Small packing lines fill cartons faster than one person can stack them, and lifting up to 15 kg all day injures backs. These plants need a floor-standing four-axis palletizing robot arm that takes cartons from a conveyor and stacks them on pallets around it, always level. Space beside the line is scarce, so the arm and everything that powers and controls it must share one spot on the floor. It runs from an ordinary single-phase supply. Operators need an emergency stop and simple start and halt controls at the machine. A load must not fall when the power fails.

| Need | Target or limit |
|---|---|
| Payload, gripper included | 15 kg, cartons to 400 × 300 mm |
| Reach, turning axis to tool axis | 1500 mm |
| Tool flange height at 1000 mm radius | 400 to 1450 mm above the floor |
| Turning range | arm ±150°, tool ±180° |
| Speed | arm axes 130°/s, tool 300°/s |
| Repeatability; load level | ±0.5 mm; within 0.5° |
| Floor space, controls included | 850 × 850 mm |
| Total mass | 190 kg |
| Supply | single-phase 220 V, 4 kW |
| Tool interface | ISO 9409-1-50-4-M6 |
| Floor fixing | M16 anchors in concrete |
| Surroundings | indoors, 5 to 40 °C, cardboard dust |
| Duty | two shifts a day |
| Safety | ISO 10218-1 |
| Volume | 300 a year |
| Works cost | under 7,000 US dollars |

---

**One spot on the floor**

I start with the heights. Links of 660 and 610 mm, with the shoulder 170 mm out from the turning axis and the tool axis 70 mm beyond the wrist, add up to 1510 mm. The shoulder stops at 80°, short of level, where a 600 mm forearm would reach only 1492 mm. The shoulder lies about 390 mm above the arm's base. Bolted straight to the floor, this arm would lift its flange to only about 1190 mm at 1000 mm radius. It needs a stand, and 490 mm gives a flange range of 310 to 1681 mm there.

A plain stand with a separate cabinet means two steel structures and a harness between them. I put the drives inside the stand instead, which saves floor and money. It is a 560 mm square frame of 38.1 mm tube with a 15.88 mm top plate. The outer edges of its feet measure 744 mm across.

**Keeping the carton level**

With four driven axes, none is left to level the wrist. Toothed belts through both links would do it, but they stretch and need tensioning. I choose two parallelograms of tie rods, joined by a bell crank at the elbow. The rear rod starts from a fixed pin on the turret, and the front one ends on the wrist. Each has right-hand and left-hand threads, so turning it trims the flange level.

The payload hangs 70 mm ahead of the wrist pivot: 15 × 9.81 × 0.07 = 10 N m, which is little for the rods. Stops load them more. The front rod reaches dead centre with the forearm 42.6° up, so a buffer on the forearm meets the crank at 28°. The elbow's peak of 412 N m then reaches the rear rod on a lever of at least 121 mm, which makes 3.4 kN. The 19.05 × 2.5 mm tube buckles at about 22 kN over 660 mm.

The rear rod also limits the shoulder. At 80° forward it clears the cast hub by 10 mm, so I stop there.

**Torque, axis by axis**

The elbow motor could sit at the shoulder and work through a drive rod. That would take its weight off the arm, but add a third linkage with its own crank and bearings. At the elbow, motor and reducer weigh about 7.7 kg and cost the shoulder 7.7 × 9.81 × 0.65 = 49 N m. I accept that.

- **Shoulder.** The rods keep the wrist from turning, so at full reach the payload acts at the wrist pivot, 1.26 m out: 15 × 9.81 × 1.26 = 185 N m. With the arm's own weight I estimate 370 N m, and 290 more to speed up. A 1.5 kW motor gives 4.8 × 121 × 0.8 = 465 N m; the cycloidal reducer is rated at 412 and peaks at 1029. The next reducer has a 222 mm flange and won't fit under the 202 mm hub.
- **Elbow.** Payload and a 5 kg wrist need 20 × 9.81 × 0.61 = 120 N m, plus the forearm's own share. The 750 W motor gives 232 N m through 121 to 1, and the reducer is rated at 167.
- **Turret.** The loaded arm has about 60 kg m² at full stretch. A rated 460 N m gives 7.7 rad/s² before the motor's own inertia, so full speed takes less than half a second.
- **Tool.** A 15 kg carton of 400 × 300 mm has 0.31 kg m². The strain wave unit's 25 N m brings it to speed in under 0.1 s.

At 3000 rpm, 121 to 1 gives over 148°/s and the tool's 50 to 1 gives 360°/s. Low-backlash reducers serve repeatability better than worm gears would. The same motor drives turret and shoulder, so there is one less item to stock.

**Links and joints**

The cost aim and 300 machines a year decide the castings: die-casting tools would spread over too few parts, so I use sand moulds. The lower arm, forearm, crank and wrist are aluminium A356, for every kilogram there loads the shoulder. The turret is ductile iron and the base grey iron, where weight does less harm. Cores make the links hollow; draft belongs to the shapes, while risers and machining stock come off afterwards.

The lower arm is 120 mm wide at its waist, with walls of 8 to 9 mm. Even the shoulder's whole peak torque gives only about 12 MPa there. Six M10 screws hold the arm to the shoulder reducer by friction: 6 × 38 kN × 0.15 × 47 mm = 1600 N m. A pilot centres it and one diamond pin clocks it; a round pin would fight the pilot.

The stand is sawn tube and laser-cut plate, welded; the base's seat is milled afterwards to remove distortion. The hood and motor cup are vacuum-formed ABS, since their forms are cheap. Shafts, caps and the tool flange are turned. I buy motors, reducers, bearings, rod ends, buffers and the electrics, except for a small relay board that switches the brakes.

**Power through a turning joint**

The turret motor stands beside the axis and drives a centre gear, which leaves room for a tube with a 38.1 mm bore. Five cables rise through it. A free length of 0.85 m takes the 165° turn, about 195° a metre, in cables rated for 360. One hybrid cable goes on to the elbow, where it loops between two clamps.

Every motor has a spring-applied brake, and the brakes' supply passes through both safety contactors, so it drops with them. Two filtered vents with fans cool the cabinet. The braking resistor stands before the exhaust.

**Putting it together**

The stand is welded, machined and coated first. Turret, reducer, base and cable tube go on it as one unit. The harness is pulled through the tube and clamped before the turret motor goes in; the shoulder drive and lower arm follow. The forearm arrives from the bench with wrist and both its drives fitted. Crank and rods come next, then the rest of the harness, from the forearm down; its split gland, grommets and clamps close round cables that already have plugs. Grease plugs, the door and a screwed side cover give access later. Each axis is zeroed with a 5 mm pin or gauge.

**Check against the brief**

- **Payload:** met on torque; to be tested.
- **Reach:** met while the shoulder swings to 80°. The tool axis then lies 1500 mm forward and 78 mm to the side, or 1502 mm out. If stronger shoulder stops end the swing more than 0.9° sooner, forearm and front rod must both grow further.
- **Flange height:** met, 310 to 1681 mm.
- **Turning range:** met, ±165° and ±360°.
- **Speed:** met, 148 and 360°/s.
- **Repeatability and level:** to be tested.
- **Floor space:** met, 744 × 744 mm with the door shut.
- **Mass:** missed. I estimate 218 kg, of which the stand with its electrics is about 82. Turret and base must be cast in aluminium, which takes off about three fifths of their weight; whether walls and stop lugs thick enough for it still leave 28 kg saved has to be worked out, and the castings cost more.
- **Supply:** voltage met. The motors' ratings add up to 4.15 kW, so the controller caps the drives' joint draw at 3.7 kW, which slows the fastest moves. The 24 V supply takes 0.27 kW at most, and together that makes 3.97 kW; to be tested. That is 18 A at unity power factor, and the drives' rectifiers draw more, so the current must be worked out against the 20 A breaker.
- **Tool interface and anchors:** met, with M6 holes on a 50 mm circle. A tool centres in the recess or on the standard's 63 mm h8 rim, which is 6.5 mm long. The heads of the reducer's screws reach 65 mm, so they lie behind the rim, and it is notched to let them in. The anchor holes are 18 mm.
- **Surroundings:** to be tested, the cabinet's heat above all.
- **Duty:** to be tested. Full load at full reach on every cycle shortens the shoulder reducer's life, which must be worked out for two shifts; if it is too short, a larger reducer and hub are needed.
- **Safety:** to be assessed and tested, including the brakes' hold. Their torque is still to be specified: the shoulder's needs at least 370 ÷ 121 = 3.1 N m at the motor. The gripper must keep its grip without power or air.
- **Controls:** emergency stop and halt met, by buttons on the stand. The start button there works in teach mode only; automatic running needs one outside the fence, which isn't in the model yet.
- **Volume:** met by the choice of processes.
- **Works cost:** not costed. Sand castings, the shared motor and the stand as cabinet serve it, but a priced parts list must show it before release.

Some trade-offs remain. The shoulder and wrist stops bear their drives' torque, but not a loaded arm at full speed; the controller's limits must prevent that. Those limits can fail, so both stops must be made to take that blow too; their size has to be worked out, and may cost some swing and reach. The turret's stop bar absorbs such a blow by bending, and is then replaced with its buffer. The controller also limits shoulder and elbow together, and so keeps the forearm no more than 25° up or 85° down.

The model below still lacks the stronger shoulder and wrist stops, the aluminium turret and base, and the start button outside the fence. All of them must be made before its release.

design.py (build123d, millimetres) builds the pieces and their assembly, and ends with product, the parts list, where each made piece names the folder of its shop programs. Its other words: bodies: what moves as one, the first standing still; joins: how the copies of a body hold; joints: a tree, each at 0 in the pose drawn; stops: copies that meet at the end of a range; loops: pins that close a linkage; couples: gears, screws, belts and cables; cables: drawn only; order: each copy with the way it comes from, and how far; show: about six seconds of the product at work; stands: false if it is held, hung or bolted down; mounted: what a wall, door or bench holds; bends: pressed aside as the other moves; in_place: wound, tied or threaded where it sits; yearly: how many are made in a year; spec: the ratings, loads, sizes and flows of such a product; drives: what moves each axis; tools: tool points with their payload; unit: two parts of one bought reducer or screw. Part 1 of 6:

FILE: design.py
"""Four-axis palletizing robot, 15 kg at 1500 mm, on a pedestal that is its control cabinet."""
import math
from collections import namedtuple
from functools import cache

from build123d import *


# ---------------------------------------------------------------- axes
# Base and turret stand on the pedestal's top. Each link of the arm has its origin on its axis in
# the plane of J1, with X forward, Y up and Z toward the door's side.
PEDESTAL_H = 490
J2_OUT, J2_UP = 170, 388
LOWER_L, FORE_L = 660, 610
FORE_TILT = -2.5
FORE_Z = 78  # middle plane of forearm, wrist and flange
J4_OUT = 70
REAR_LINK = (-185, 90)
FRONT_LINK = (122, 112)  # short side of the front one
J1_RANGE, J2_RANGE, J3_RANGE = (-165, 165), (-25, 80), (-80, 25)
OVERRUN, J2_OVERRUN = 1.5, 0.5  # past each end of J1 and J3, and of J2, until a buffer touches; those of J2 give 3 degrees more before the rear rod meets the shoulder
FORE_STOPS = (-87, 28)  # the forearm's slope when it meets the wrist, short of its motor, and the crank, short of the front rod's dead centre
Buffer = namedtuple("Buffer", "d height thread stud")
LARGE_BUFFER, ELBOW_BUFFER, TURRET_BUFFER, SMALL_BUFFER = Buffer(30, 15, 6, 10), Buffer(25, 15, 6, 8), Buffer(20, 8, 5, 7), Buffer(12, 4, 4, 6)  # J2, J3, J1, wrist
ZERO_PIN = 5  # each axis is mastered with a pin through two reamed holes
DRAFT = 1.2
LEAD = 0.5  # lead-in chamfers
SLIP = 0.04  # play of a spigot, taken off the shaft
DIAMOND_LAND, DIAMOND_FLANK, DIAMOND_PLAY = 0.2, 30, 0.02  # head of a diamond pin: its two lands over its diameter, slope of its flanks, play
DIAMOND_GRIP = 0.025  # its shank is s6 in an H7 hole, so that it can't turn
BASE_PIN_PLAY = 0.05  # the base's diamond pin has a d7 head, for it stands far from its round dowel
SHAFT_GRIP, HOUSING_GRIP = 0.024, 0.04  # press fits of bearings: n6; P7 in aluminium

# ---------------------------------------------------------------- pedestal
SIDE = 560
TUBE, TUBE_WALL, TUBE_R = 38.1, 2.5, 3.5
PLATE_T = 15.88
RAIL_LOW = 92
SPAN = SIDE - 2 * TUBE
LEG_AT = (SIDE - TUBE) / 2
SILL, LINTEL = RAIL_LOW + TUBE, PEDESTAL_H - PLATE_T - TUBE
FLOOR_Z = SILL - TUBE_R
BAY_H, BAY_Z = LINTEL - SILL, (LINTEL + SILL) / 2
FOOT, FOOT_R, FOOT_AT = 140, 12, 302
ANCHOR_D, ANCHOR_OFF, JACK_D, JACK_OFF = 18, 46, 12, 4  # M16 anchor; levelling hole
GUSSET, GUSSET_T, GUSSET_TIP = 84, 9.53, 3
SHEET, PANEL_BACK = 1.9, 2.5
SIDE_GAP, SIDE_FRAME, SIDE_SCREW_IN, SIDE_POST, SIDE_SEAL = 1, 24, 9, 4, (10, 3)  # standoffs let the cover squeeze its seal from 3 to 2.1
SEAT_DEPTH, SEAT_GAP, SEAT_OPENING = 4, 2, 290  # recess for the base, milled after welding
DOOR_T, DOOR_GAP, DOOR_DEEP, DOOR_BEND, DOOR_SEAM = 1.52, 2, 20, 2, 0.2
FRAME_W, FRAME_DEEP, DOOR_SEAL = 18, 32, (12, 16)  # the rim of the door squeezes its seal by a quarter
DOOR_W, DOOR_H = SPAN - 2 * DOOR_GAP, BAY_H - 2 * DOOR_GAP
HINGE_X, HINGE_IN, HINGE_D, HINGE_SLEEVE, DOOR_BOND_AT = 230, 8, 7.2, (7, 4), (150, 10)
RIVET_NUT_HOLE, RIVET_NUT_HEAD, CLINCH_HOLE = 7, 9, 5.4  # for M5 and M4
DOOR_SWING = 118
CATCH_W, CATCH_Y, CATCH_T, CATCH_TIP, CATCH_RAMP = 20, (-22, 22), 4.76, 0.5, 12  # its ramp draws the door into the seal
LATCH_AT, LATCH_W, LATCH_H, LATCH_SLOT, LATCH_AXIS = (-190, -10), 31, 88, (24, 76), 26
BUTTON_UP = 108  # above the middle of the panel
ISOLATOR_X, STOP_X, START_X, HALT_X, PANEL_HOLE = -177, 0, 70, 136, 22.3
PANEL_KEY, KEY_LUG = (3.2, 1.8), (3, 1.4)  # notch to IEC 60947-5-1 and the lug in it: width, height
LEGEND_D, LEGEND_T = 60, 0.5
VENT, VENT_T, VENT_CUT, VENT_SLATS, VENT_BLADE = 150, 14, 125, 12, 2
VENTS = [(-112, -10), (112, -10)]
PENDANT_AT, PENDANT_PITCH, PENDANT_HOLE = (142, -113), 29, 3.5  # spare fixing for a flanged socket
INLET_AT, INLET_D, BOND_AT = (-75, -90), 20.4, (-170, -20)
SOCKETS, AIR_AT, SOCKET_D = {"pendant": (-190, 100), "guard": (-150, 100), "gripper": (-110, 100), "release": (-190, 45)}, (-70, 100), 16.2
BACKPLATE_W, BACKPLATE_H, STANDOFF_L, STANDOFF_HOLE = 440, 224, 10, 7.1
STANDOFFS = [(x, y) for x in (-208, 208) for y in (-100, 100)]
EARTH_AT, PLATE_BOND_AT, SITE_BOND_AT = (-205, 120), (50, -100), (120, -130)  # earth studs on floor, backplate and back panel

Motor = namedtuple("Motor", "frame spigot spigot_h pcd screw flange_t shaft shaft_l key body_l cap length plugs plug")
MOTOR_130 = Motor(130, 110, 5, 145, 8, 12, 22, 50, 6, 130, 84, 165, (-11, 11), 18)
MOTOR_80 = Motor(80, 70, 3, 90, 6, 8, 19, 35, 6, 108, 78, 138, (-12, 12), 14)
MOTOR_60 = Motor(60, 50, 3, 70, 5, 7, 14, 30, 5, 106, 60, 132, (-9, 9), 12)
Reducer = namedtuple("Reducer", "spigot spigot_l flange flange_t front pcd count screw carrier out bore")
RV_50C = Reducer(182, 24, 222, 22, 42, 204, 8, 10, 150, 50, 48)
RV_40E = Reducer(160, 20, 190, 24, 44, 175, 16, 8, 132, 52, 28)
RV_20E = Reducer(124, 16, 145, 20, 38, 134, 16, 6, 100, 44, 21)
CORD = 3  # O-rings on the reducers' spigots
LARGE_RING, ELBOW_RING, TUBE_RING, CARRIER_RING, DRAIN_RING = (112, 2), (74, 1.8), (42, 2), (56, 1.8), (6, 1.5)  # other O-rings: bore, cord
LARGE_SEAT, ELBOW_GROOVE, CARRIER_GROOVE, DRAIN_SEAT = (116, 1.55), (76, 2.381, 1.4), (58, 2.381, 1.4), (9, 1.2)  # each squeezes its ring by a fifth
J1_PCD, J1_SCREWS = 120, 9
MODULE, PINION_TEETH, GEAR_TEETH, RV_50C_RATIO = 1.5, 25, 93, 32.54
J1_MOTOR_X = -MODULE * (PINION_TEETH + GEAR_TEETH) / 2
RV_RATIO, WAVE_RATIO = 121, 50
INPUT_TEETH, SPUR_TEETH = 12, 36  # first stage of the 40E and 20E: 1 + 36 / 12 x 40 pins = 121
WAVE_FLANGE, WAVE_FLANGE_T, WAVE_SPIGOT, WAVE_BODY, WAVE_OUT, WAVE_PILOT, WAVE_PCD, WAVE_OUT_PCD = 94, 8, 60, 68, 31, 32, 82, 58

# ---------------------------------------------------------------- base
DRUM_R, DRUM_H, DRUM_RIM = 180, 131, 5
BASE_FLOOR, BASE_FLOOR_R, BASE_FLOOR_EDGE, HUB_BLEND = 12, 118, 8, 9  # floor and ribs bear J2's peak torque at 70 MPa
LUG_AT, LUG_R, LUG_TOP, LUG_START = 186, 22, 2, 15
BASE_PCD, BASE_BOSS_R, BASE_BOSS_H, BASE_RIB, BASE_RIB_H = 320, 16, 26, 14, 22
HUB_R, HUB_H, PILOT = 83, 25, 3
BASE_RELIEF_R, BASE_RELIEF, CLAMPING_PCD, CLAMPING_D = 148, 2, 220, 7
J1_DRAIN_R, J1_DRAIN_TURN, J1_DRAIN_Z, J1_DRAIN_RIB, J1_DRAIN_PLUG = 68, 60, 10, 24, 14
BAR_W, BAR_T, BAR_TOP, BAR_X = 50.8, PLATE_T, 145, -187  # the bar bends at 18 to 21 kN, and takes up the 200 J of a loaded arm at full speed in 3 degrees of J1
BAR_FOOT, BAR_FOOT_H, BAR_FOOT_END, BAR_PITCH, BAR_PLAY = 200, 44, 18, 176, 0.3  # its foot lies under the top plate
BAR_PAD_W, BAR_PAD_TOP, BAR_PAD_GAP = 44, 119, 1.5  # rib behind the bar; the gap keeps the blow off the grey iron
CABLE_TUBE_D, CABLE_TUBE_BORE, CABLE_TUBE_TOP = 45, 38.1, 148
TUBE_FLANGE_D, TUBE_FLANGE_T, TUBE_SEAT, TUBE_PCD = 74, 6, 4, 61
TUBE_GROOVE_D, TUBE_GROOVE_AT, TUBE_GROOVE_W = 41.9, 10, 2.5
BUSH_BORE, BUSH_L, BUSH_FLANGE, BUSH_FLANGE_T = 36, 12, 42, 1.5

# ---------------------------------------------------------------- turret
WALL = 6
RIM_R, RIM_LOW, RIM_TOP, SKIRT_R, DECK_H, DECK_EDGE, DECK_FALL = 182, 134, 147, 175, 188, 10, 3
J1_SEAT, RING_R, RING_TOP, CHAMBER_TOP, TURRET_FLOOR = 72, 118, 99, 133, 140
GEAR_LOW, GEAR_W, GEAR_JOURNAL = 101, 16, 60
GEAR_BEARING_D, GEAR_BEARING_W, GEAR_BEARING_Z, SEAL_Z, NECK_R, NECK_TOP = 78, 10, 124, 136, 47, 150
GEAR_FOOT, GEAR_GRIP, GEAR_RELIEF = 80, 0.01, (72, 1)  # seat of the lower bearing; k5 journals; room under its inner ring
SPRING_BORE, SPRING_D, SPRING_T, SPRING_WAVES, SPRING_PRESS = 70, 77.5, 0.8, 3, 0.2  # over the upper outer ring, which slides in its H7 seat
J1_MOTOR_Z, WELL_D, PINION_HOLE = 170, 96, 46
SLEEVE_D, SLEEVE_L, SLEEVE_BOSS_R, SLEEVE_LIP = 47, 19, 32, 3  # the harness is clamped to the turret here
COLUMN_W, COLUMN_BLEND = 97, 10  # half its width; radius at its foot
COLUMN_FRONT = [(232, 306), (143, 238), (128, 205), (134, 180)]
BARREL_R, BARREL_FAR, LIP_R, LIP_L = 103, 104, 98, 12
J2_SEAT, J2_MOTOR_Z, J2_WALL_T, J2_RING_T, BARREL_MOUTH = 97, -5, 21, 25, 90
HOOD_X, HOOD_Z, HOOD_SLOPE = -139, 202, 45  # where the hood's seat turns uphill
BOX_X, BOX_TOP, BOX_FACE, BOX_R = (-45, 64), 310, 136, 36
PORT_Z, PORT_D, PORT_COVER_D, PORT_COVER_T, PORT_PCD = 243, 66, 92, 4, 82
GLAND_THREAD, GLAND_H, TRUNK_PLUG = 32, 30, 26  # the conduit's plugs pass the tapped hole
PAD_X, PAD_FACE = (-88, -40), 118
BRACKET_SCREWS, BRACKET_DOWEL, BRACKET_STAY = [(-67, 243), (-67, 213)], (-67, 228), 40
GREASE_Z, GREASE_Y, GREASE_FACE = 162, 72, 173
STOP_LUG_R, STOP_LUG_W, STOP_LUG_LOW, STOP_Z = 208, 34, 123, 134
MARK_R, MARK_W, MARK_Z, J1_ZERO_X = 197, 36, (148, 166), -192
J2_STOP_TURN, J2_STOP_R, J2_STOP_Z, J2_STOP_T, J2_STOP_END = 10, (106, 136), 114, 18, 126  # rib on the barrel, between two ears of the lower arm
HOOD_L, HOOD_T, ROOF_AT, ROOF_R, ROOF_EDGE, HOOD_DRAFT, HOOD_REAR_EDGE = 335, 3, (158, 13), 447, 26, 3, 8
HOOD_SCREWS = [(x, y) for x in (50, 230) for y in (-88, 88)]
HOOD_BOSS_R, HOOD_BOSS_L = 10, 22
NOTCH_R, NOTCH_ROOT, NOTCH_RIM, HOOD_GAP = 8.5, 3.5, 4, 2.5
CUP_T, CUP_SKIRT, CUP_R, CUP_H, CUP_EDGE = 3, 20, 94, 72, 6
CUP_SCREWS, CUP_GAP = (60, 180, 300), 0.5
BRACKET_T, BRACKET_FOOT, BRACKET_X, BRACKET_EYE, BRACKET_ARM = 19.05, 197, (-87, -47), 23, (61, 26)
BRACKET_EYE_AT, BRACKET_SPARE = (-13, 468), (-33, 466)
STAY_PAD, STAY_RELIEF, STAY_RAMP = 42, 0.2, 3  # the stay bears only on a milled pad round its screw, which clocks the bracket about its dowel

# ---------------------------------------------------------------- lower arm
SHOULDER_R, WAIST, ELBOW_R = 101, 60, 76
ARM_IN, ARM_PART, ARM_OUT, ARM_OUT_TOP, ARM_EDGE, ARM_WALL, ARM_RIM = 128, 134, 202, 186, 6, 8, 9
SKIRT_END = 99
EAR_TIP, EAR_ROOT, EAR_BACK = 13, 36, 142  # ears of the J2 buffers
HEAD_EAR_TIP, HEAD_EAR_ROOT, HEAD_EAR_TOP = 11, 22, 149  # ears that the J3 buffers meet
CARRIER_WASHERS = {10: (10.5, 20, 2), 8: (8.4, 16, 1.6)}  # ISO 7089, 300 HV
Scoop = namedtuple("Scoop", "at r nose_at nose_r floor pad pad_w pad_edge screws dowel dowels")
LOW_SCOOP = Scoop(0, SHOULDER_R - ARM_RIM, 105, 29, 170, 178, 28, 2, [(s * x, y) for s in (-1, 1) for x, y in ((40, -29), (43, 0), (40, 29))], 10, [(-20, 48), (20, 48)])
TOP_SCOOP = Scoop(LOWER_L, ELBOW_R - ARM_RIM, LOWER_L - 82, 35, 160, 168, 22, 1, [(s * x, y) for s in (-1, 1) for x, y in ((31, -20), (36, 0), (31, 20))], 8, [(-14, 38), (14, 38)])
GROOVE_AT, GROOVE_L, GROOVE_W, GROOVE_DEEP = 330, 290, 36, 3.5
ARM_BOSSES = [(x, y) for x in (-25, 25) for y in (170, 494)]
ARM_BOSS_R, ARM_BOSS_H, ARM_STUD_R, ARM_STUD_H = 14, 6, 7, 14
EXIT_AT, EXIT_SLOT, NOSE_WAY = (0, 383), (56, 28), 42
NOSE_EDGE, MOUTH_TIP = 6, 2  # radii: the edges that the harness bears on where it enters the hollow; the core's tips in the scoops
TRUNK_CLAMP_W, TRUNK_CLAMP_L, TRUNK_CLAMP_H, TRUNK_CLAMP_PITCH, TRUNK_CLAMP_LID = 42, 30, 33, 26, 3  # DIN 3015-1, size 2
ARM_CLAMP_Y, ARM_CLAMP_WALL = 448, 12
STUB_BOSS_R, STUB_BOSS_TOP, DRAIN_Y, DRAIN_WAY = 23, 178, -44, 5
STUB_COLLAR, STUB_COLLAR_T, STUB_SEAT, STUB_SHOULDER, GUARD_T, STUB_SHIM = 40, 4, 30, 181, 0.3, 0.2
STUB_SUNK = 0.5  # the collar lies this far under the seat of the J3 carrier

# ---------------------------------------------------------------- forearm
HOUSING_R, HOUSING_Z, J3_SEAT, J3_WALL_T, J3_CHAMBER_R = 80, (42, 126), 98, 18, 58
BEAM_ROOT, BEAM_TIP, BEAM_EDGE, BEAM_WALL = (40, 61, 35), (602, 26, 18), 8, 6  # along, half depth, half width
TIP_R, TIP_W, TIP_LUG_DRAFT = 27, 19, 3
TIP_LUGS = [((-31, 33), 20), ((-12, -34), 0)]  # faces of the upper lug, with its buffer, and of the lower one: place from the wrist pivot, heading
TOP_LUG_W = 14  # half the upper lug's width: its face has a land each side of the buffer
HOUSING_SEAM, HOUSING_STEP = 95, 0.7
HORN_TURN, HORN_R, HORN_T, HORN_TIP, HORN_TOP = 36, (80, 104), 26, 14, 179  # carries the J3 buffers
HORN_Z = (139, 166)  # of the buffers for the lower arm's ears, and of the one for the crank's finger
J3_ZERO_R = 90
BEAM_BOSSES, BEAM_BOSS_R, BEAM_BOSS_H = (305, 485), 7, 7
Window = namedtuple("Window", "at length width face")
WINDOWS = [Window(200, 110, 56, 41), Window(465, 110, 28, 52)]
OUTLET_PITCH, GROMMET_HOLE = 24, 18  # the J4 plugs pass these holes
WINDOW_LAND, COVER_T, COVER_LAP = 13, 2.28, 12
TRUNK_BRACKET_W, TRUNK_BRACKET_H, TRUNK_BRACKET_KNEE, TRUNK_BRACKET_FOOT, TRUNK_BRACKET_BEND = 72, 82, 20, 41, 2.5

# ---------------------------------------------------------------- crank, rods and wrist
CRANK_FACE, CRANK_T, CRANK_KNEE, CRANK_BEND, CRANK_EYE, CRANK_POCKET, CRANK_EDGE = 218, 14, -14, 10, 18, 5, 3
CRANK_HOLLOWS = (420, 330, 1300)  # radii of its rear, front and top edge
FINGER_T, FINGER_LOW, SPOKE_W, SPOKE_LOW = 22, 153.5, 24, 191  # meets the forearm's horn; a spoke ties it to the hub
CRANK_RIB, CRANK_RIB_LOW, CRANK_RIB_RUN = 12, 182, 70  # behind the top rim, from eye to eye: width, edge, length of its rise to the finger
CRANK_HUB_R, CRANK_HUB_IN, CRANK_CAP_T, CRANK_CAP_PCD, CRANK_CAP_TURN = 36, 181, 4, 58, 7
CLIP_T, CLIP_GROOVE, CLIP_GROOVE_W, CLIP_BORE = 1.75, 49.5, 1.85, 41.5  # circlip DIN 472, 47
REAR_ROD_Z, FRONT_ROD_Z = 151, 143
PIN_D, PIN_THREAD_L, PIN_COLLAR, PIN_COLLAR_T, PIN_FLATS, PIN_WASHER, PIN_WASHER_T = 12, 18, 19, 6, 17, 22, 4
PIN_REACH = PIN_COLLAR_T + 8  # from the lever's face to the middle of the ball
ROD_D, ROD_WALL, STUD_TIP, STUD_BODY, STUD_END, STUD_SPIGOT, STUD_FLATS = 19.05, 2.5, 32, 74, 98, 12, 17
CHEEK_IN, CHEEK_OUT, WRIST_HUB_IN, WRIST_HUB_OUT = 32, 47, 21, 50  # from the middle plane
BLOCK_X, BLOCK_Y, WRIST_WALL, WRIST_WALL_TOP, MOTOR_WINDOW = (30, 117), (-20, -2), 10, 28, 66
LEVER_R, LEVER_KNEE, LEVER_RIB_W, LEVER_GUSSET_L = 17, 48, 20, 55
HEEL_X, TIP_GAP = 21.5, 1.5  # the rear wall meets the forearm's buffer; the heel meets its lower lug only if the crank's buffer is lost
WALL_LAND, HARD_STOP_GAP, HARD_STOP_GIVE = (4, -4.5), 15, 1  # edges of the rear wall's top from the buffer's middle; room between the hard stops on it; what the buffer gives before they bear
WRIST_SHAFT_D, WRIST_SHOULDER, WRIST_SEAL_AT, WRIST_SHIM = 20, 35, 23, 0.5
WRIST_SEAT, WRIST_COLLAR, WRIST_COLLAR_T = 22, 26, 3
CLAMP_X, CLAMP_SCREW_Y, CLAMP_LANES, CLAMP_OUT, CLAMP_H = 35, -6, (6, 14), 17, 23  # clamp of the J4 leads
WRIST_CAP_D, WRIST_CAP_T, WRIST_CAP_PCD = 53, 4, 44
ADAPTER_T = 13
FLANGE_D, FLANGE_T, FLANGE_PCD, FLANGE_RECESS, FLANGE_PIN = 68, 18, 50, 31.5, 6  # face to ISO 9409-1-50-4-M6
FLANGE_RIM, FLANGE_RIM_L, FLANGE_SUNK = 63, 6.5, 11  # rim h8, which centres a tool from outside; the reducer's screws are sunk through it, and their heads lie behind it
FLANGE_DOWEL_AT, RIM_PCD, RIM_SCREWS = (-23, 0), 62, 12

# ---------------------------------------------------------------- electrics
Device = namedtuple("Device", "width height depth terminals")
AXES = ("J1", "J2", "J3", "J4")


def rows(xs, ys, *names):
    return dict(zip(names, [(x, y) for y in ys for x in xs]))


DRIVE_TERMINALS = ("mains", "bus in", "control", "bus out", "link", "STO", "motor", "brake", "resistor", "encoder")
BIG_DRIVE = Device(70, 160, 160, rows((-18, 18), (64, 32, 0, -32, -64), *DRIVE_TERMINALS))
SMALL_DRIVE = Device(50, 160, 160, rows((-12, 12), (64, 32, 0, -32, -64), *DRIVE_TERMINALS))
CONTROLLER = Device(56, 160, 130, rows((0,), (60, 36, 12, -12, -36, -60), "supply", "bus", "pendant", "io", "halt", "safety"))
BREAKER = Device(36, 82, 70, {"in": (0, 28), "out": (0, -28)})
CONTROL_BREAKER = Device(18, 82, 70, BREAKER.terminals)
CONTACTOR = Device(45, 80, 84, rows((-11, 11), (28, 0, -28), "in", "brakes in", "coil", "mirror", "out", "brakes out"))
SAFETY_RELAY = Device(68, 90, 100, rows((-22, 0, 22), (34, 17, 0, -17, -34), "stop", "guard", "pendant", "start", "controller", "STO", "first mirror", "second mirror", "cut-out", "first coil", "second coil", "supply", "reset"))
SUPPLY = Device(44, 124, 117, rows((-11, 11), (48, 16, -16, -48), "controller", "drives", "safety", "brakes", "fan 0", "fan 1", "mains", "earth"))
TERMINALS = Device(84, 60, 48, rows((-32, -11, 11, 32), (18, -18), *AXES, "in", "earth"))
EARTH_BAR = Device(36, 110, 10, rows((-9, 9), (45, 27, 9, -9, -27, -45), "floor", "backplate", "filter", "base", "resistor", "socket", "inlet", "side", "door", "terminals", "supply"))
FILTER = Device(56, 90, 42, rows((-16, 16), (30, -30), "in", "earth", "out", "control"))
RESISTOR = Device(70, 120, 120, rows((-20, 0, 20), (48,), "leads", "cut-out", "earth"))
RESISTOR_CORE, RESISTOR_FIN, RESISTOR_DUCTS = 24, 1.5, 15  # its fins stand square before the exhaust fan
STAND_W, STAND_L, STAND_H, STAND_FOOT, STAND_T, STAND_BEND = 56, 152, 86, 20, DOOR_T, DOOR_BEND
IO_BOARD = Device(130, 60, 32, rows((-45, 0, 45), (0,), "bus", "gripper", "tool"))
BATTERY = Device(40, 60, 24, {"leads": (0, 0)})
HARNESS_SOCKET = Device(56, 200, 30, {**rows((0,), (-32, -8, 8, 24, 40), "trunk", "J1 motor", "J2 motor", "J1 encoder", "J2 encoder"),
                                      **rows((21, 7, -7, -21), (62, 84), *[f"{axis} {part} in" for part in ("motor", "encoder") for axis in AXES]),
                                      **rows((21, 0, -21), (AIR_AT[0], -90), "air", "brakes", "tool", "battery", "earth")})
TERMINAL_W, TERMINAL_H, EAR, EAR_T = 13, 8, 12, 2
DRIVES_AT, CONTROLLER_AT = {"J1": (-92, 0), "J2": (3, 0), "J3": (98, 0), "J4": (183, 0)}, (-180, 0)  # alone on the backplate: 25 apart, 76 over the floor, 111 under the top plate
DIN_X, DIN_Y, DIN_L, DIN_PITCH = 42, -178, 380, 300  # the switchgear stands on the floor, behind the door
DIN_AT = {"breaker": -128, "control": -97, "first": -60, "second": -11, "terminals": 58, "safety": 138, "supply": 204}
FLOOR_AT = {"resistor": (-198, -VENTS[1][0]), "filter": (-122, -65), "earth": (-25, -62), "battery": (20, -85), "io": (115, -85), "board": (-108, 45)}
SOCKET_X, LOOP_LOW = 212, FLOOR_Z + 12  # the harness hangs in a loop from its socket under the top plate
LOOP_CLAMP_Y, LOOP_CLAMP_DROP, LOOP_CLAMP_L, LOOP_CLAMP_H, LOOP_CLAMP_T, LOOP_CLAMP_PITCH = 1.5, 56, 110, 20, 48, 98  # clamp of the loop, under the socket's plugs
CLAMP_PLATE_X, CLAMP_PLATE_T, CLAMP_PLATE_ROOT = 246, 4.76, 50
BOARD_W, BOARD_H, BOARD_T, BOARD_EDGE, BOARD_HOLE, BOARD_POST = 124, 100, 1.6, 5, 3.2, (4.2, 10)
BOARD_PLUGS = {"supply": (-48, 11), "contactors": (49, 8.5), "inputs": (4, 42), "brakes": (4, -20), "release": (1.5, -37)}
JUNCTION_W, JUNCTION_H, JUNCTION_T, JUNCTION_STUB = 70, 40, 14, (30, 26, 54)
JUNCTION_PLUGS = {"trunk": (16, 5), "J3 motor": (-22, 12), "J3 encoder": (-22, -12)}
TRUNK_D, POWER_D, ENCODER_D, LEAD_D, MAINS_D, FEED_D, WIRE_D, SIGNAL_D = 17, 9, 7, 6, 10, 7, 4, 3
LANES = {"trunk": (TRUNK_D, (0, -9)), "J1 motor": (POWER_D, (-10.5, 5.5)), "J1 encoder": (ENCODER_D, (-4, 13)), "J2 motor": (POWER_D, (10.5, 5.5)), "J2 encoder": (ENCODER_D, (4, 13))}  # in the cable tube
TOOTHED_T, LUG_T = 0.5, 1

# ---------------------------------------------------------------- features that pieces share
PITCH = {3: 0.5, 4: 0.7, 5: 0.8, 6: 1, 8: 1.25, 10: 1.5, 12: 1.75}  # ISO 261, coarse
CLEAR = {3: 3.4, 4: 4.5, 5: 5.5, 6: 6.6, 8: 9, 10: 11, 12: 13.5}  # ISO 273, medium
CAP_HEAD = {3: (5.5, 2.5), 4: (7, 3), 5: (8.5, 4), 6: (10, 5), 8: (13, 6), 10: (16, 8), 12: (18, 10)}  # ISO 4762: head, key
SUNK_HEAD = 2.24  # ISO 10642: head over thread
POINT, JIG_POINT = 140, 118  # drills of mill and lathe, and of the drill press
LOW = (Align.CENTER, Align.CENTER, Align.MIN)
Holes = namedtuple("Holes", "name plane points d depth kind through seat cone pitch point", defaults=("drill", False, None, 0, 0, POINT))


def tan(angle):
    return math.tan(math.radians(angle))


def polar(r, angle, at=(0, 0)):
    return (at[0] + r * math.cos(math.radians(angle)), at[1] + r * math.sin(math.radians(angle)))


def circle(pcd, count, start=0, at=(0, 0)):
    return [polar(pcd / 2, start + 360 * k / count, at) for k in range(count)]


def moved(points, by):
    return [(x + by[0], y + by[1]) for x, y in points]


def above(z):
    return Plane.XY.offset(z)


def below(z):
    return Plane((0, 0, z), (1, 0, 0), (0, 0, -1))


def under(points):
    """The same places, seen from below."""
    return [(x, -y) for x, y in points]


def tap_drill(holes):
    """Pitch, core size and drilled depth of a tapped hole."""
    pitch = holes.pitch or PITCH[holes.d]
    return pitch, round(holes.d - pitch + 0.01, 1), holes.depth + 2.5 * pitch


def turned(*points):
    """A solid of revolution about Z through (radius, z); a third number rounds that corner."""
    with BuildPart() as part:
        revolve(Plane.XZ * outline(*points), Axis.Z)
    return part.part


def outline(*points):
    """A polygon through (x, y); a third number rounds that corner."""
    if sum(a[0] * b[1] - a[1] * b[0] for a, b in zip(points, points[1:] + points[:1])) < 0:
        points = points[::-1]
    with BuildSketch() as sketch:
        Polygon(*[p[:2] for p in points], align=None)
        for p in points:
            if len(p) > 2:
                fillet(sketch.vertices().sort_by_distance((*p[:2], 0))[0], p[2])
    return sketch.sketch


def disc(r, at=(0, 0)):
    with BuildSketch() as sketch:
        with Locations(at):
            Circle(r)
    return sketch.sketch


def belt(*circles):
    """The outline that a string takes round circles (x, y, r), given anticlockwise."""
    ways = [math.degrees(math.atan2(b[1] - a[1], b[0] - a[0]) - math.acos((a[2] - b[2]) / math.dist(a[:2], b[:2]))) for a, b in zip(circles, circles[1:] + circles[:1])]
    with BuildSketch() as sketch:
        with BuildLine():
            for k, a in enumerate(circles):
                b = circles[(k + 1) % len(circles)]
                CenterArc(a[:2], a[2], ways[k - 1], (ways[k] - ways[k - 1]) % 360)
                Line(polar(a[2], ways[k], a), polar(b[2], ways[k], b))
        make_face()
    return sketch.sketch


def drafted(sketch, z0, z1, draft=DRAFT):
    """A sketch drawn out from z0 to z1, narrowing by the draft."""
    with BuildPart() as part:
        extrude(sketch, abs(z1 - z0), taper=draft)
    shape = part.part if z1 > z0 else part.part.mirror(Plane.XY)
    return shape.translate((0, 0, z0))


def block(x, y, z):
    with BuildPart() as part:
        with Locations((min(x), min(y), min(z))):
            Box(abs(x[1] - x[0]), abs(y[1] - y[0]), abs(z[1] - z[0]), align=Align.MIN)
    return part.part


def rod(d, z0, z1, at=(0, 0)):
    with BuildPart() as part:
        with Locations((*at, min(z0, z1))):
            Cylinder(d / 2, abs(z1 - z0), align=LOW)
    return part.part


def cut(*shapes):
    add(list(shapes), mode=Mode.SUBTRACT)


def stepped_bore(z, way, *steps):
    """A bore that enters at z and runs the given way in steps (diameter, floor), each with a lead-in."""
    points = [(0, z - way * 0.01)]
    for d, floor in steps:
        points += [(d / 2 + LEAD, points[-1][1]), (d / 2, z + way * LEAD), (d / 2, floor)]
        z = floor
    return turned(*points, (0, z))


def drill(*groups):
    """Drills, taps or reams each group of holes into the part being built."""
    for h in groups:
        r, top = h.d / 2, 4
        if h.through:
            wall = [(r, -h.depth - 1.5), (0, -h.depth - 1.5)]
        elif h.kind == "tap":
            _, core, deep = tap_drill(h)
            wall = [(r, -h.depth), (core / 2, -h.depth), (core / 2, -deep), (0, -deep - core / 2 / tan(h.point / 2))]
        elif h.kind == "ream" and h.point == POINT:
            wall = [(r, -h.depth), (r - 0.1, -h.depth), (r - 0.1, -h.depth - 1), (0, -h.depth - 1 - (r - 0.1) / tan(h.point / 2))]
        else:
            wall = [(r, -h.depth), (0, -h.depth - r / tan(h.point / 2))]
        if h.seat:
            mouth = [(h.seat[0] / 2, top), (h.seat[0] / 2, -h.seat[1]), (r, -h.seat[1])]
        elif h.cone:
            mouth = [(h.cone / 2, top), (h.cone / 2, 0), (r, r - h.cone / 2)]
        else:
            mouth = [(r, top)]
        tool = turned((0, top), *mouth, *wall)
        cut(*[h.plane.location * Pos(x, y) * tool for x, y in h.points])


def threads(*groups):
    return [{"male": False, "d": h.d, "pitch": h.pitch or PITCH[h.d], "from": tuple(h.plane.from_local_coords((x, y, 0))), "to": tuple(h.plane.from_local_coords((x, y, -h.depth)))} for h in groups for x, y in h.points]


def buffer_hole(buffer, plane):
    return Holes("buffer", plane, [(0, 0)], buffer.thread, buffer.stud + 1.5, "tap")


def zero_hole(plane, depth, at=(0, 0), through=False):
    return Holes("mastering hole", plane, [at], ZERO_PIN, depth, "ream", through, point=JIG_POINT)


def radial(frame, r, angle, z):
    """The plane that touches a barrel of radius r at that angle."""
    return Plane(frame * Plane((*polar(r, angle), z), (0, 0, 1), (*polar(1, angle), 0)).location)


def face_groove(z, way, mean, wide, deep):
    return rod(mean + wide, z, z + way * deep) - rod(mean - wide, z, z + way * deep)


def key_lug(neck, panel_t):
    """Stands in the notch of the panel's hole, so that a switch can't turn."""
    return block((-KEY_LUG[0] / 2, KEY_LUG[0] / 2), (neck / 2 - 1, neck / 2 + KEY_LUG[1]), (0, 0.2 - panel_t))


def keyed_hole(d):
    with BuildSketch() as hole:
        Circle(d / 2)
        Rectangle(PANEL_KEY[0], d / 2 + PANEL_KEY[1], align=(Align.CENTER, Align.MIN))
    return hole.sketch


def ears(device, at=(0, 0)):
    return moved([(0, s * (device.height + EAR) / 2) for s in (-1, 1)], at)


def seats(holes, lift=0):
    """Where the screws of a group of holes bear: on the counterbore's floor, or lift above the face."""
    return [holes.plane.location * Pos(x, y, lift - (holes.seat[1] if holes.seat else 0)) for x, y in holes.points]


# ---------------------------------------------------------------- catalogue parts
TUBE_SEAL_OD, TUBE_SEAL_W, WRIST_SEAL_W = 62, 8, 7  # rotary shaft seals, DIN 3760 A


def make_shaft_seal(d, od, w):
    """The air side lies on z = 0."""
    r, h = d / 2, (od - d) / 2  # h is the room between shaft and housing
    ring = [(0.93, 0), (1, 0.1), (1, 0.9), (0.93, 1), (0.76, 1), (0.72, 0.95), (0.72, 0.28)]
    # the lip touches the shaft at 0.72 of the width: steep (45 deg) on the oil side, shallow (25 deg) on the air side
    lip = [(0.3, 0.28), (0.25, 0.42), (0.3, 0.56), (0.3, 0.76), (0.36, 0.8), (0.36, 0.88), (0.3, 0.95), (0.23, 0.95), (0, 0.72), (0.205, 0.28), (0.22, 0)]
    with BuildPart() as seal:
        with BuildSketch(Plane.XZ):
            with BuildLine():
                Polyline(*[(r + a * h, b * w) for a, b in ring], *[(r + a * w, b * w) for a, b in lip], close=True)
            make_face()
            with Locations((r + 0.34 * w, 0.66 * w)):
                Circle(0.07 * w)  # the garter spring, in its groove, a little to the air side of the edge
        revolve(axis=Axis.Z)
    return seal.part


CRANK_BEARING_BORE = 25  # bore
CRANK_BEARING_OD = 47  # outside diameter
CRANK_BEARING_T = 15  # width in all, back to back
CRANK_BEARING_B = 15  # width of the inner ring
CRANK_BEARING_CW = 11.5  # width of the outer ring
CRANK_BEARING_RI = 0.6  # inner ring: corner radius at the back, smallest
CRANK_BEARING_RO = 0.6  # outer ring: corner radius at the back, smallest
CRANK_BEARING_ROLLER = 5.2  # roller diameter, middle
CRANK_BEARING_N = 19  # rollers
CRANK_BEARING_ANGLE = 15.996  # outer raceway from the axis
CRANK_BEARING_LEAN = 13.995  # roller axis from the shaft's axis
CRANK_BEARING_APEX = -65.17  # height where the cones meet
CRANK_BEARING_S = 74.429  # from there to the roller's middle


def make_crank_bearing_outer_ring():
    slope = math.tan(math.radians(CRANK_BEARING_ANGLE))
    with BuildPart() as ring:
        Cylinder(CRANK_BEARING_OD / 2, CRANK_BEARING_CW, align=(Align.CENTER, Align.CENTER, Align.MIN))
        fillet(ring.edges().filter_by(GeomType.CIRCLE).sort_by(Axis.Z)[0], CRANK_BEARING_RO)
        Cone(0.04 - CRANK_BEARING_APEX * slope, 0.04 + (CRANK_BEARING_CW - CRANK_BEARING_APEX) * slope, CRANK_BEARING_CW, align=(Align.CENTER, Align.CENTER, Align.MIN), mode=Mode.SUBTRACT)
    return ring.part


def make_crank_bearing_inner_ring():
    half = math.radians(CRANK_BEARING_ANGLE - CRANK_BEARING_LEAN)  # the roller's own taper
    slope = math.tan(math.radians(CRANK_BEARING_LEAN) - half)
    long = 0.68 * CRANK_BEARING_B
    low, high = CRANK_BEARING_T - 0.87 * CRANK_BEARING_B, CRANK_BEARING_T - 0.19 * CRANK_BEARING_B  # the raceway lies between two ribs
    r_low, r_high = (low - CRANK_BEARING_APEX) * slope + 0.05, (high - CRANK_BEARING_APEX) * slope + 0.05
    cage = (CRANK_BEARING_BORE + CRANK_BEARING_OD) / 4 + 0.2 * CRANK_BEARING_ROLLER
    flare = 0.41 * CRANK_BEARING_B * math.tan(math.radians(CRANK_BEARING_LEAN))
    with BuildPart() as ring:
        with Locations((0, 0, (low + high) / 2)):
            Cone(cage - flare, cage + flare, 0.82 * CRANK_BEARING_B)
            Cone(cage - flare - 0.12 * CRANK_BEARING_ROLLER, cage + flare - 0.12 * CRANK_BEARING_ROLLER, 0.82 * CRANK_BEARING_B, mode=Mode.SUBTRACT)
        with Locations(*[Rot(0, 0, 360 * k / CRANK_BEARING_N) * Pos(0, 0, CRANK_BEARING_APEX) * Rot(0, CRANK_BEARING_LEAN, 0) * Pos(0, 0, CRANK_BEARING_S) for k in range(CRANK_BEARING_N)]):
            Cone((CRANK_BEARING_S - long / 2) * math.tan(half), (CRANK_BEARING_S + long / 2) * math.tan(half), long)
        with BuildSketch(Plane.XZ):
            Polygon((CRANK_BEARING_BORE / 2, CRANK_BEARING_T - CRANK_BEARING_B), (r_low + 0.12 * CRANK_BEARING_ROLLER, CRANK_BEARING_T - CRANK_BEARING_B), (r_low + 0.12 * CRANK_BEARING_ROLLER, low), (r_low, low), (r_high, high),
                    (r_high + 0.35 * CRANK_BEARING_ROLLER, high), (r_high + 0.35 * CRANK_BEARING_ROLLER, CRANK_BEARING_T), (CRANK_BEARING_BORE / 2, CRANK_BEARING_T), align=None)
        revolve(axis=Axis.Z)
        fillet(ring.edges().filter_by(GeomType.CIRCLE).group_by(Axis.Z)[-1].sort_by(SortBy.RADIUS)[0], CRANK_BEARING_RI)
    return ring.part


WRIST_BEARING_BORE = 15  # bore
WRIST_BEARING_OD = 35  # outside diameter
WRIST_BEARING_T = 11.75  # width in all, back to back
WRIST_BEARING_B = 11  # width of the inner ring
WRIST_BEARING_CW = 10  # width of the outer ring
WRIST_BEARING_RI = 0.6  # inner ring: corner radius at the back, smallest
WRIST_BEARING_RO = 0.6  # outer ring: corner radius at the back, smallest
WRIST_BEARING_ROLLER = 4.7  # roller diameter, middle
WRIST_BEARING_N = 14  # rollers
WRIST_BEARING_ANGLE = 13.134  # outer raceway from the axis
WRIST_BEARING_LEAN = 11.067  # roller axis from the shaft's axis
WRIST_BEARING_APEX = -57.987  # height where the cones meet
WRIST_BEARING_S = 65.118  # from there to the roller's middle

def make_wrist_bearing_outer_ring():
    slope = math.tan(math.radians(WRIST_BEARING_ANGLE))
    with BuildPart() as ring:
        Cylinder(WRIST_BEARING_OD / 2, WRIST_BEARING_CW, align=(Align.CENTER, Align.CENTER, Align.MIN))
        fillet(ring.edges().filter_by(GeomType.CIRCLE).sort_by(Axis.Z)[0], WRIST_BEARING_RO)
        Cone(0.04 - WRIST_BEARING_APEX * slope, 0.04 + (WRIST_BEARING_CW - WRIST_BEARING_APEX) * slope, WRIST_BEARING_CW, align=(Align.CENTER, Align.CENTER, Align.MIN), mode=Mode.SUBTRACT)
    return ring.part


def make_wrist_bearing_inner_ring():
    half = math.radians(WRIST_BEARING_ANGLE - WRIST_BEARING_LEAN)  # the roller's own taper
    slope = math.tan(math.radians(WRIST_BEARING_LEAN) - half)
    long = 0.68 * WRIST_BEARING_B
    low, high = WRIST_BEARING_T - 0.87 * WRIST_BEARING_B, WRIST_BEARING_T - 0.19 * WRIST_BEARING_B  # the raceway lies between two ribs
    r_low, r_high = (low - WRIST_BEARING_APEX) * slope + 0.05, (high - WRIST_BEARING_APEX) * slope + 0.05
    cage = (WRIST_BEARING_BORE + WRIST_BEARING_OD) / 4 + 0.2 * WRIST_BEARING_ROLLER
    flare = 0.41 * WRIST_BEARING_B * math.tan(math.radians(WRIST_BEARING_LEAN))
    with BuildPart() as ring:
        with Locations((0, 0, (low + high) / 2)):
            Cone(cage - flare, cage + flare, 0.82 * WRIST_BEARING_B)
            Cone(cage - flare - 0.12 * WRIST_BEARING_ROLLER, cage + flare - 0.12 * WRIST_BEARING_ROLLER, 0.82 * WRIST_BEARING_B, mode=Mode.SUBTRACT)
        with Locations(*[Rot(0, 0, 360 * k / WRIST_BEARING_N) * Pos(0, 0, WRIST_BEARING_APEX) * Rot(0, WRIST_BEARING_LEAN, 0) * Pos(0, 0, WRIST_BEARING_S) for k in range(WRIST_BEARING_N)]):
            Cone((WRIST_BEARING_S - long / 2) * math.tan(half), (WRIST_BEARING_S + long / 2) * math.tan(half), long)
        with BuildSketch(Plane.XZ):
            Polygon((WRIST_BEARING_BORE / 2, WRIST_BEARING_T - WRIST_BEARING_B), (r_low + 0.12 * WRIST_BEARING_ROLLER, WRIST_BEARING_T - WRIST_BEARING_B), (r_low + 0.12 * WRIST_BEARING_ROLLER, low), (r_low, low), (r_high, high),
                    (r_high + 0.35 * WRIST_BEARING_ROLLER, high), (r_high + 0.35 * WRIST_BEARING_ROLLER, WRIST_BEARING_T), (WRIST_BEARING_BORE / 2, WRIST_BEARING_T), align=None)
        revolve(axis=Axis.Z)
        fillet(ring.edges().filter_by(GeomType.CIRCLE).group_by(Axis.Z)[-1].sort_by(SortBy.RADIUS)[0], WRIST_BEARING_RI)
    return ring.part


ROD_END_D = 12  # bore in the ball (H7)
ROD_END_TH = 12  # thread
ROD_END_B = 16  # ball width
ROD_END_C = 12  # eye width
ROD_END_HEAD = 30  # eye diameter
ROD_END_BALL = 22.23  # ball diameter
ROD_END_H = 50  # ball's centre to the end of the shank
ROD_END_TL = 22  # thread length
ROD_END_NECK = 17.5  # shank diameter
ROD_END_AF = 19  # hexagon across flats
ROD_END_HEX = 6.5  # hexagon length


def make_rod_end_body():
    with BuildPart() as body:
        with Locations(Location((0, 0, 0), (90, 0, 0))):
            Cylinder(ROD_END_HEAD / 2, ROD_END_C)
        fillet(body.edges().filter_by(GeomType.CIRCLE), ROD_END_C * 0.15)
        with Locations((0, 0, -ROD_END_H)):
            Cylinder(ROD_END_NECK / 2, ROD_END_H - ROD_END_BALL / 4 - ROD_END_HEAD / 4, align=(Align.CENTER, Align.CENTER, Align.MIN))
        with BuildSketch(Plane.XY.offset(-ROD_END_H)):
            RegularPolygon(ROD_END_AF / 2, 6, major_radius=False)
        extrude(amount=ROD_END_HEX)
        with Locations((0, 0, -ROD_END_H)):
            Cylinder(ROD_END_TH / 2, ROD_END_TL, align=(Align.CENTER, Align.CENTER, Align.MIN), mode=Mode.SUBTRACT)  # tapped
        with Locations(Location((0, ROD_END_C / 2, 0), (90, 0, 0)), Location((0, -ROD_END_C / 2, 0), (90, 0, 0))):
            Cylinder(ROD_END_BALL * 0.35 + ROD_END_HEAD * 0.15, ROD_END_C * 0.1, mode=Mode.SUBTRACT)  # the race lies a little below the eye's faces
        Sphere(ROD_END_BALL / 2 + 0.03, mode=Mode.SUBTRACT)
    return body.part


def make_rod_end_ball():
    with BuildPart() as ball:
        Sphere(ROD_END_BALL / 2)
        Box(ROD_END_BALL, ROD_END_B, ROD_END_BALL, mode=Mode.INTERSECT)
        with Locations(Location((0, 0, 0), (90, 0, 0))):
            Cylinder(ROD_END_D / 2, ROD_END_B, mode=Mode.SUBTRACT)
    return ball.part


BOLT_D = 12  # shoulder diameter, h8
BOLT_L = 30  # shoulder length, +0.25 / 0
BOLT_M = 10  # thread, major diameter
BOLT_PITCH = 1.5  # thread pitch
BOLT_B = 16  # thread length below the shoulder, neck included
BOLT_NECK = 7.91  # neck diameter between thread and shoulder
BOLT_NECKW = 3  # neck length, without thread
BOLT_RELIEF = 2  # grinding relief under the head, where the shoulder doesn't guide
BOLT_HEAD = 18  # head diameter
BOLT_K = 8  # head height
BOLT_HEX = 6  # hexagon socket, across flats
BOLT_SOCKET = 4.9  # socket depth


def make_shoulder_screw():  # holds a tie rod on the crank
    down = (Align.CENTER, Align.CENTER, Align.MAX)
    with BuildPart() as screw:
        with Locations((0, 0, BOLT_L + BOLT_K)):
            Cylinder(BOLT_HEAD / 2, BOLT_K, align=down)
        chamfer(screw.edges().group_by(Axis.Z)[-1], 0.04 * BOLT_HEAD)
        with BuildSketch(Plane.XY.offset(BOLT_L + BOLT_K)):
            RegularPolygon(BOLT_HEX / 2, 6, major_radius=False)
        extrude(amount=-BOLT_SOCKET, mode=Mode.SUBTRACT)
        with Locations((0, 0, BOLT_L)):
            Cylinder(0.47 * BOLT_D, BOLT_RELIEF, align=down)
        with Locations((0, 0, BOLT_L - BOLT_RELIEF)):
            Cylinder(BOLT_D / 2, BOLT_L - BOLT_RELIEF, align=down)  # the ground shoulder
        chamfer(screw.edges().group_by(Axis.Z)[0], 0.03 * BOLT_D)
        Cylinder(BOLT_NECK / 2, BOLT_NECKW, align=down)
        with Locations((0, 0, -BOLT_NECKW)):
            Cylinder(BOLT_M / 2, BOLT_B - BOLT_NECKW, align=down)  # the thread, at its major diameter
        chamfer(screw.edges().group_by(Axis.Z)[0], 0.6 * BOLT_PITCH)
    return screw.part


EYE_D = 10  # thread, major diameter
EYE_PITCH = 1.5  # thread pitch
EYE_L = 17  # thread length below the collar
EYE_COLLAR = 25  # collar diameter
EYE_E = 8  # collar height
EYE_OUTER = 45  # ring, outer diameter
EYE_INNER = 25  # ring, inner diameter
EYE_H = 45  # from the seat to the ring's top


def make_eye_bolt():
    wire = (EYE_OUTER - EYE_INNER) / 2
    middle = EYE_H - EYE_OUTER / 2
    with BuildPart() as bolt:
        Cylinder(EYE_D / 2, EYE_L, align=(Align.CENTER, Align.CENTER, Align.MAX))
        chamfer(bolt.faces().sort_by(Axis.Z)[0].edges(), EYE_PITCH * 0.6)
        # the collar rises as a cone into the ring
        Cylinder(EYE_COLLAR / 2, 0.45 * EYE_E, align=(Align.CENTER, Align.CENTER, Align.MIN))
        with Locations((0, 0, 0.45 * EYE_E)):
            Cone(0.49 * EYE_COLLAR, 0.28 * wire, 0.55 * EYE_E, align=(Align.CENTER, Align.CENTER, Align.MIN))
        with Locations(Location((0, 0, middle), (90, 0, 0))):
            Torus(EYE_OUTER / 2 - wire / 2, wire / 2)
    return bolt.part


PLUG_D = 12  # thread's major diameter
PLUG_PITCH = 1.5  # thread pitch
PLUG_L = 12  # length under the collar
PLUG_COLLAR = 17  # collar diameter
PLUG_C = 3  # collar thickness
PLUG_S = 6  # hexagon across flats, socket or head
PLUG_SOCKET = 7  # socket depth, 0 with a hexagon head
PLUG_HEAD = 0  # hexagon head's height above the collar, 0 with a socket


def make_plug_plug():
    with BuildPart() as plug:
        Cylinder(PLUG_D / 2, PLUG_L, align=(Align.CENTER, Align.CENTER, Align.MAX))
        chamfer(plug.edges().group_by(Axis.Z)[0], 0.7 * PLUG_PITCH)
        with BuildSketch():  # the undercut where the thread runs out
            Circle(PLUG_D / 2 + 1)
            Circle(PLUG_D / 2 - 0.8 * PLUG_PITCH, mode=Mode.SUBTRACT)
        extrude(amount=-1.5 * PLUG_PITCH, mode=Mode.SUBTRACT)
        Cylinder(PLUG_COLLAR / 2, PLUG_C, align=(Align.CENTER, Align.CENTER, Align.MIN))
        chamfer(plug.edges().group_by(Axis.Z)[-1], 0.5)
        if PLUG_HEAD:
            with BuildPart(mode=Mode.PRIVATE) as head:
                with BuildSketch(Plane.XY.offset(PLUG_C)):
                    RegularPolygon(PLUG_S / 2, 6, major_radius=False)
                extrude(amount=PLUG_HEAD)
                with Locations((0, 0, PLUG_C)):  # the corners are turned off at 30 degrees
                    Cone(PLUG_S * 0.475 + 1.732 * PLUG_HEAD, PLUG_S * 0.475, PLUG_HEAD, align=(Align.CENTER, Align.CENTER, Align.MIN), mode=Mode.INTERSECT)
            add(head.part)
        if PLUG_SOCKET:
            with BuildSketch(Plane.XY.offset(PLUG_C)):
                RegularPolygon(PLUG_S / 2, 6, major_radius=False)
            extrude(amount=-PLUG_SOCKET, mode=Mode.SUBTRACT)
    return plug.part


ESTOP_D = 22  # threaded body in the hole
ESTOP_COLLAR = 29.5  # collar diameter
ESTOP_COLLAR_H = 11  # collar height
ESTOP_HEAD = 40  # mushroom head diameter
ESTOP_HEAD_H = 19  # head height
ESTOP_RISE = 39  # head's top above the panel, without a key
ESTOP_TRAVEL = 5  # travel to the latch
ESTOP_KEY_D = 0  # lock barrel in the head, 0 for twist release
ESTOP_PANEL = 2  # panel thickness that it is drawn for
ESTOP_MAX_PANEL = 5  # thickest panel
ESTOP_NUT = 29  # fixing ring diameter
ESTOP_NUT_H = 6  # fixing ring height
ESTOP_DEEP = 47  # depth behind the panel's front, without solder tabs
ESTOP_BLOCK_W = 10  # width of one contact block
ESTOP_BLOCK_L = 38  # length of the contact blocks
ESTOP_BLOCKS = 2  # contact blocks side by side
ESTOP_SCREW = 5.5  # head of a terminal screw, turned from behind (0: solder tabs)
ESTOP_TERM_W = 0  # solder tab's width (0: screw terminals)
ESTOP_TERM_T = 0  # solder tab's thickness
ESTOP_TERM_L = 0  # solder tab's length


def make_estop_body():
    with BuildPart() as body:
        Cylinder(ESTOP_COLLAR / 2, ESTOP_COLLAR_H, align=(Align.CENTER, Align.CENTER, Align.MIN))
        fillet(body.edges().group_by(Axis.Z)[-1], 1.2)
        Cylinder(ESTOP_D / 2, ESTOP_MAX_PANEL + ESTOP_NUT_H + 2, rotation=(180, 0, 0), align=(Align.CENTER, Align.CENTER, Align.MIN))
        with Locations((0, 0, ESTOP_COLLAR_H)):
            Cylinder(0.41 * ESTOP_D + 0.15, 2 * ESTOP_TRAVEL + 2, mode=Mode.SUBTRACT)  # the head's stem slides here
        add(key_lug(ESTOP_D, LEGEND_T + SHEET))
    return body.part


def make_estop_head():
    with BuildPart() as head:
        with Locations((0, 0, ESTOP_RISE - ESTOP_HEAD_H / 2)):
            Cylinder(ESTOP_HEAD / 2, ESTOP_HEAD_H)
        fillet(head.edges().group_by(Axis.Z)[-1], 0.5 * ESTOP_HEAD_H)
        fillet(head.edges().group_by(Axis.Z)[0], 1.5)
        with Locations((0, 0, ESTOP_COLLAR_H - 0.8)):
            Cylinder(0.41 * ESTOP_D, ESTOP_RISE - ESTOP_COLLAR_H - 2, align=(Align.CENTER, Align.CENTER, Align.MIN))
        if ESTOP_KEY_D:
            with Locations((0, 0, ESTOP_RISE - 1)):
                Cylinder(ESTOP_KEY_D / 2, 5, align=(Align.CENTER, Align.CENTER, Align.MIN))
            with Locations((0, 0, ESTOP_RISE + 4)):
                Box(2, 0.55 * ESTOP_KEY_D, 6, mode=Mode.SUBTRACT)  # keyway
        else:
            with BuildSketch(Plane.XY.offset(ESTOP_RISE)):  # arrows that show the way to turn
                for a in (0, 120, 240):
                    SlotArc(CenterArc((0, 0), 0.19 * ESTOP_HEAD, a, 60), 0.035 * ESTOP_HEAD)
                    with Locations(Location((0.19 * ESTOP_HEAD * math.cos(math.radians(a)), 0.19 * ESTOP_HEAD * math.sin(math.radians(a)), 0), (0, 0, a + 30))):
                        RegularPolygon(0.07 * ESTOP_HEAD, 3)
            extrude(amount=-0.7, mode=Mode.SUBTRACT)
    return head.part


def make_estop_nut():
    with BuildPart() as nut:
        with Locations((0, 0, -ESTOP_PANEL - ESTOP_NUT_H / 2)):
            Cylinder(ESTOP_NUT / 2, ESTOP_NUT_H)
            with PolarLocations(ESTOP_NUT / 2, 12):
                Cylinder(0.05 * ESTOP_NUT, ESTOP_NUT_H, mode=Mode.SUBTRACT)
            Cylinder(ESTOP_D / 2, ESTOP_NUT_H, mode=Mode.SUBTRACT)
    return nut.part


def make_estop_contacts():
    top = -ESTOP_MAX_PANEL - ESTOP_NUT_H - 2
    with BuildPart() as contacts:
        with Locations((0, 0, top - 3)):
            Box(ESTOP_COLLAR, ESTOP_COLLAR, 6)  # coupling on the body's end
        fillet(contacts.edges().filter_by(Axis.Z), 2)
        with Locations((0, 0, (top - 6 - ESTOP_DEEP) / 2)):
            with GridLocations(ESTOP_BLOCK_W, 0, ESTOP_BLOCKS, 1):
                Box(ESTOP_BLOCK_W - 0.3, ESTOP_BLOCK_L, ESTOP_DEEP + top - 6)
        if ESTOP_SCREW:
            with GridLocations(ESTOP_BLOCK_W, ESTOP_BLOCK_L, ESTOP_BLOCKS, 2):
                with Locations((0, 0, 8 - ESTOP_DEEP)):
                    Box(4.5, 12, 4.5, mode=Mode.SUBTRACT)  # the wire goes in at the block's end
            with GridLocations(ESTOP_BLOCK_W, ESTOP_BLOCK_L - 10, ESTOP_BLOCKS, 2):
                with Locations((0, 0, -ESTOP_DEEP)):
                    Cylinder(ESTOP_SCREW / 2 + 0.5, 6, mode=Mode.SUBTRACT)
                with Locations((0, 0, 2.2 - ESTOP_DEEP)):
                    Cylinder(ESTOP_SCREW / 2, 2.4)  # terminal screw, sunk
                with Locations((0, 0, 1 - ESTOP_DEEP)):
                    Box(ESTOP_SCREW, 1, 1.6, mode=Mode.SUBTRACT)
        else:
            with Locations((0, 0, -ESTOP_DEEP - ESTOP_TERM_L / 2)):
                with GridLocations(ESTOP_BLOCK_W, ESTOP_BLOCK_L - 1.6 * ESTOP_TERM_W, ESTOP_BLOCKS, 2):
                    Box(ESTOP_TERM_W, ESTOP_TERM_T, ESTOP_TERM_L)
    return contacts.part


BUTTON_BEZEL = 29.5  # bezel diameter
BUTTON_BEZEL_H = 11  # bezel height
BUTTON_THREAD = 22  # barrel thread, major diameter
BUTTON_BUTTON = 22.5  # button diameter
BUTTON_RAISE = 0  # button's top above the bezel
BUTTON_TRAVEL = 4  # button travel
BUTTON_PANEL = 2  # panel thickness for which the nut is drawn
BUTTON_BLOCKS = [-10, 10]  # x of each contact block's middle
BUTTON_BLOCK_L = 40  # contact block length, along y
BUTTON_DEPTH = 52  # depth behind the panel's front


def make_button_barrel():
    with BuildPart() as barrel:
        with Locations((0, 0, BUTTON_BEZEL_H / 2)):
            Cylinder(BUTTON_BEZEL / 2, BUTTON_BEZEL_H)
        chamfer(barrel.edges().sort_by(Axis.Z)[-1], 2.2)
        with Locations((0, 0, -9)):
            Cylinder(BUTTON_THREAD / 2, 18)
        with Locations((0, 0, 1)):
            Cylinder(BUTTON_BUTTON / 2 + 0.15, 20, align=(Align.CENTER, Align.CENTER, Align.MIN), mode=Mode.SUBTRACT)
        add(key_lug(BUTTON_THREAD, SHEET))
    return barrel.part


def make_button_button():
    with BuildPart() as button:
        with Locations((0, 0, 1.2 + BUTTON_TRAVEL)):
            Cylinder(BUTTON_BUTTON / 2, BUTTON_BEZEL_H + BUTTON_RAISE - 1.2 - BUTTON_TRAVEL, align=(Align.CENTER, Align.CENTER, Align.MIN))
        fillet(button.edges().sort_by(Axis.Z)[-1], 0.8)
    return button.part


def make_button_nut():
    with BuildPart() as nut:
        with BuildSketch(Plane.XY.offset(-BUTTON_PANEL)):
            Circle(14)
            with PolarLocations(14, 12):
                Circle(1, mode=Mode.SUBTRACT)  # grips for the ring spanner
            Circle(BUTTON_THREAD / 2 + 0.05, mode=Mode.SUBTRACT)
        extrude(amount=-5)
    return nut.part


def make_button_blocks():
    with BuildPart() as blocks:
        with BuildSketch(Plane.XY.offset(-14)):
            RectangleRounded(30, BUTTON_BLOCK_L, 2)  # collar that clips on the barrel
        extrude(amount=-10)
        with Locations((0, 0, -14)):
            Cylinder(BUTTON_THREAD / 2 + 0.05, 8, mode=Mode.SUBTRACT)
        with Locations(*[(x, 0, -12 - BUTTON_DEPTH / 2) for x in BUTTON_BLOCKS]):
            Box(9.6, BUTTON_BLOCK_L - 2, BUTTON_DEPTH - 24)
        with Locations(*[(x, s * (BUTTON_BLOCK_L / 2 - 6), -BUTTON_DEPTH) for x in BUTTON_BLOCKS for s in (-1, 1)]):
            Cylinder(3.3, 8, mode=Mode.SUBTRACT)  # terminal screws
        with Locations(*[(x, s * (BUTTON_BLOCK_L / 2 - 6), -BUTTON_DEPTH + 3) for x in BUTTON_BLOCKS for s in (-1, 1)]):
            Cylinder(2.8, 2.4)
            Box(6, 0.8, 1.2, align=(Align.CENTER, Align.CENTER, Align.MAX), mode=Mode.SUBTRACT)
    return blocks.part


FAN_S = 120  # side of the square frame
FAN_T = 25  # depth of the frame
FAN_P = 105  # pitch of the four screw holes
FAN_HOLE = 4.3  # screw hole
FAN_POST = 8.5  # closed corners, which take the screws' pull
FAN_FL = 4  # thickness of each of the two flanges
FAN_BORE = 115.6  # air duct's inner diameter
FAN_HUB = 42  # rotor hub's diameter
FAN_BLADES = 7  # blades
FAN_ARMS = 4  # struts that hold the motor
FAN_ARM = 3.4  # depth of the struts
FAN_WIRE = 1.5  # lead's outer diameter
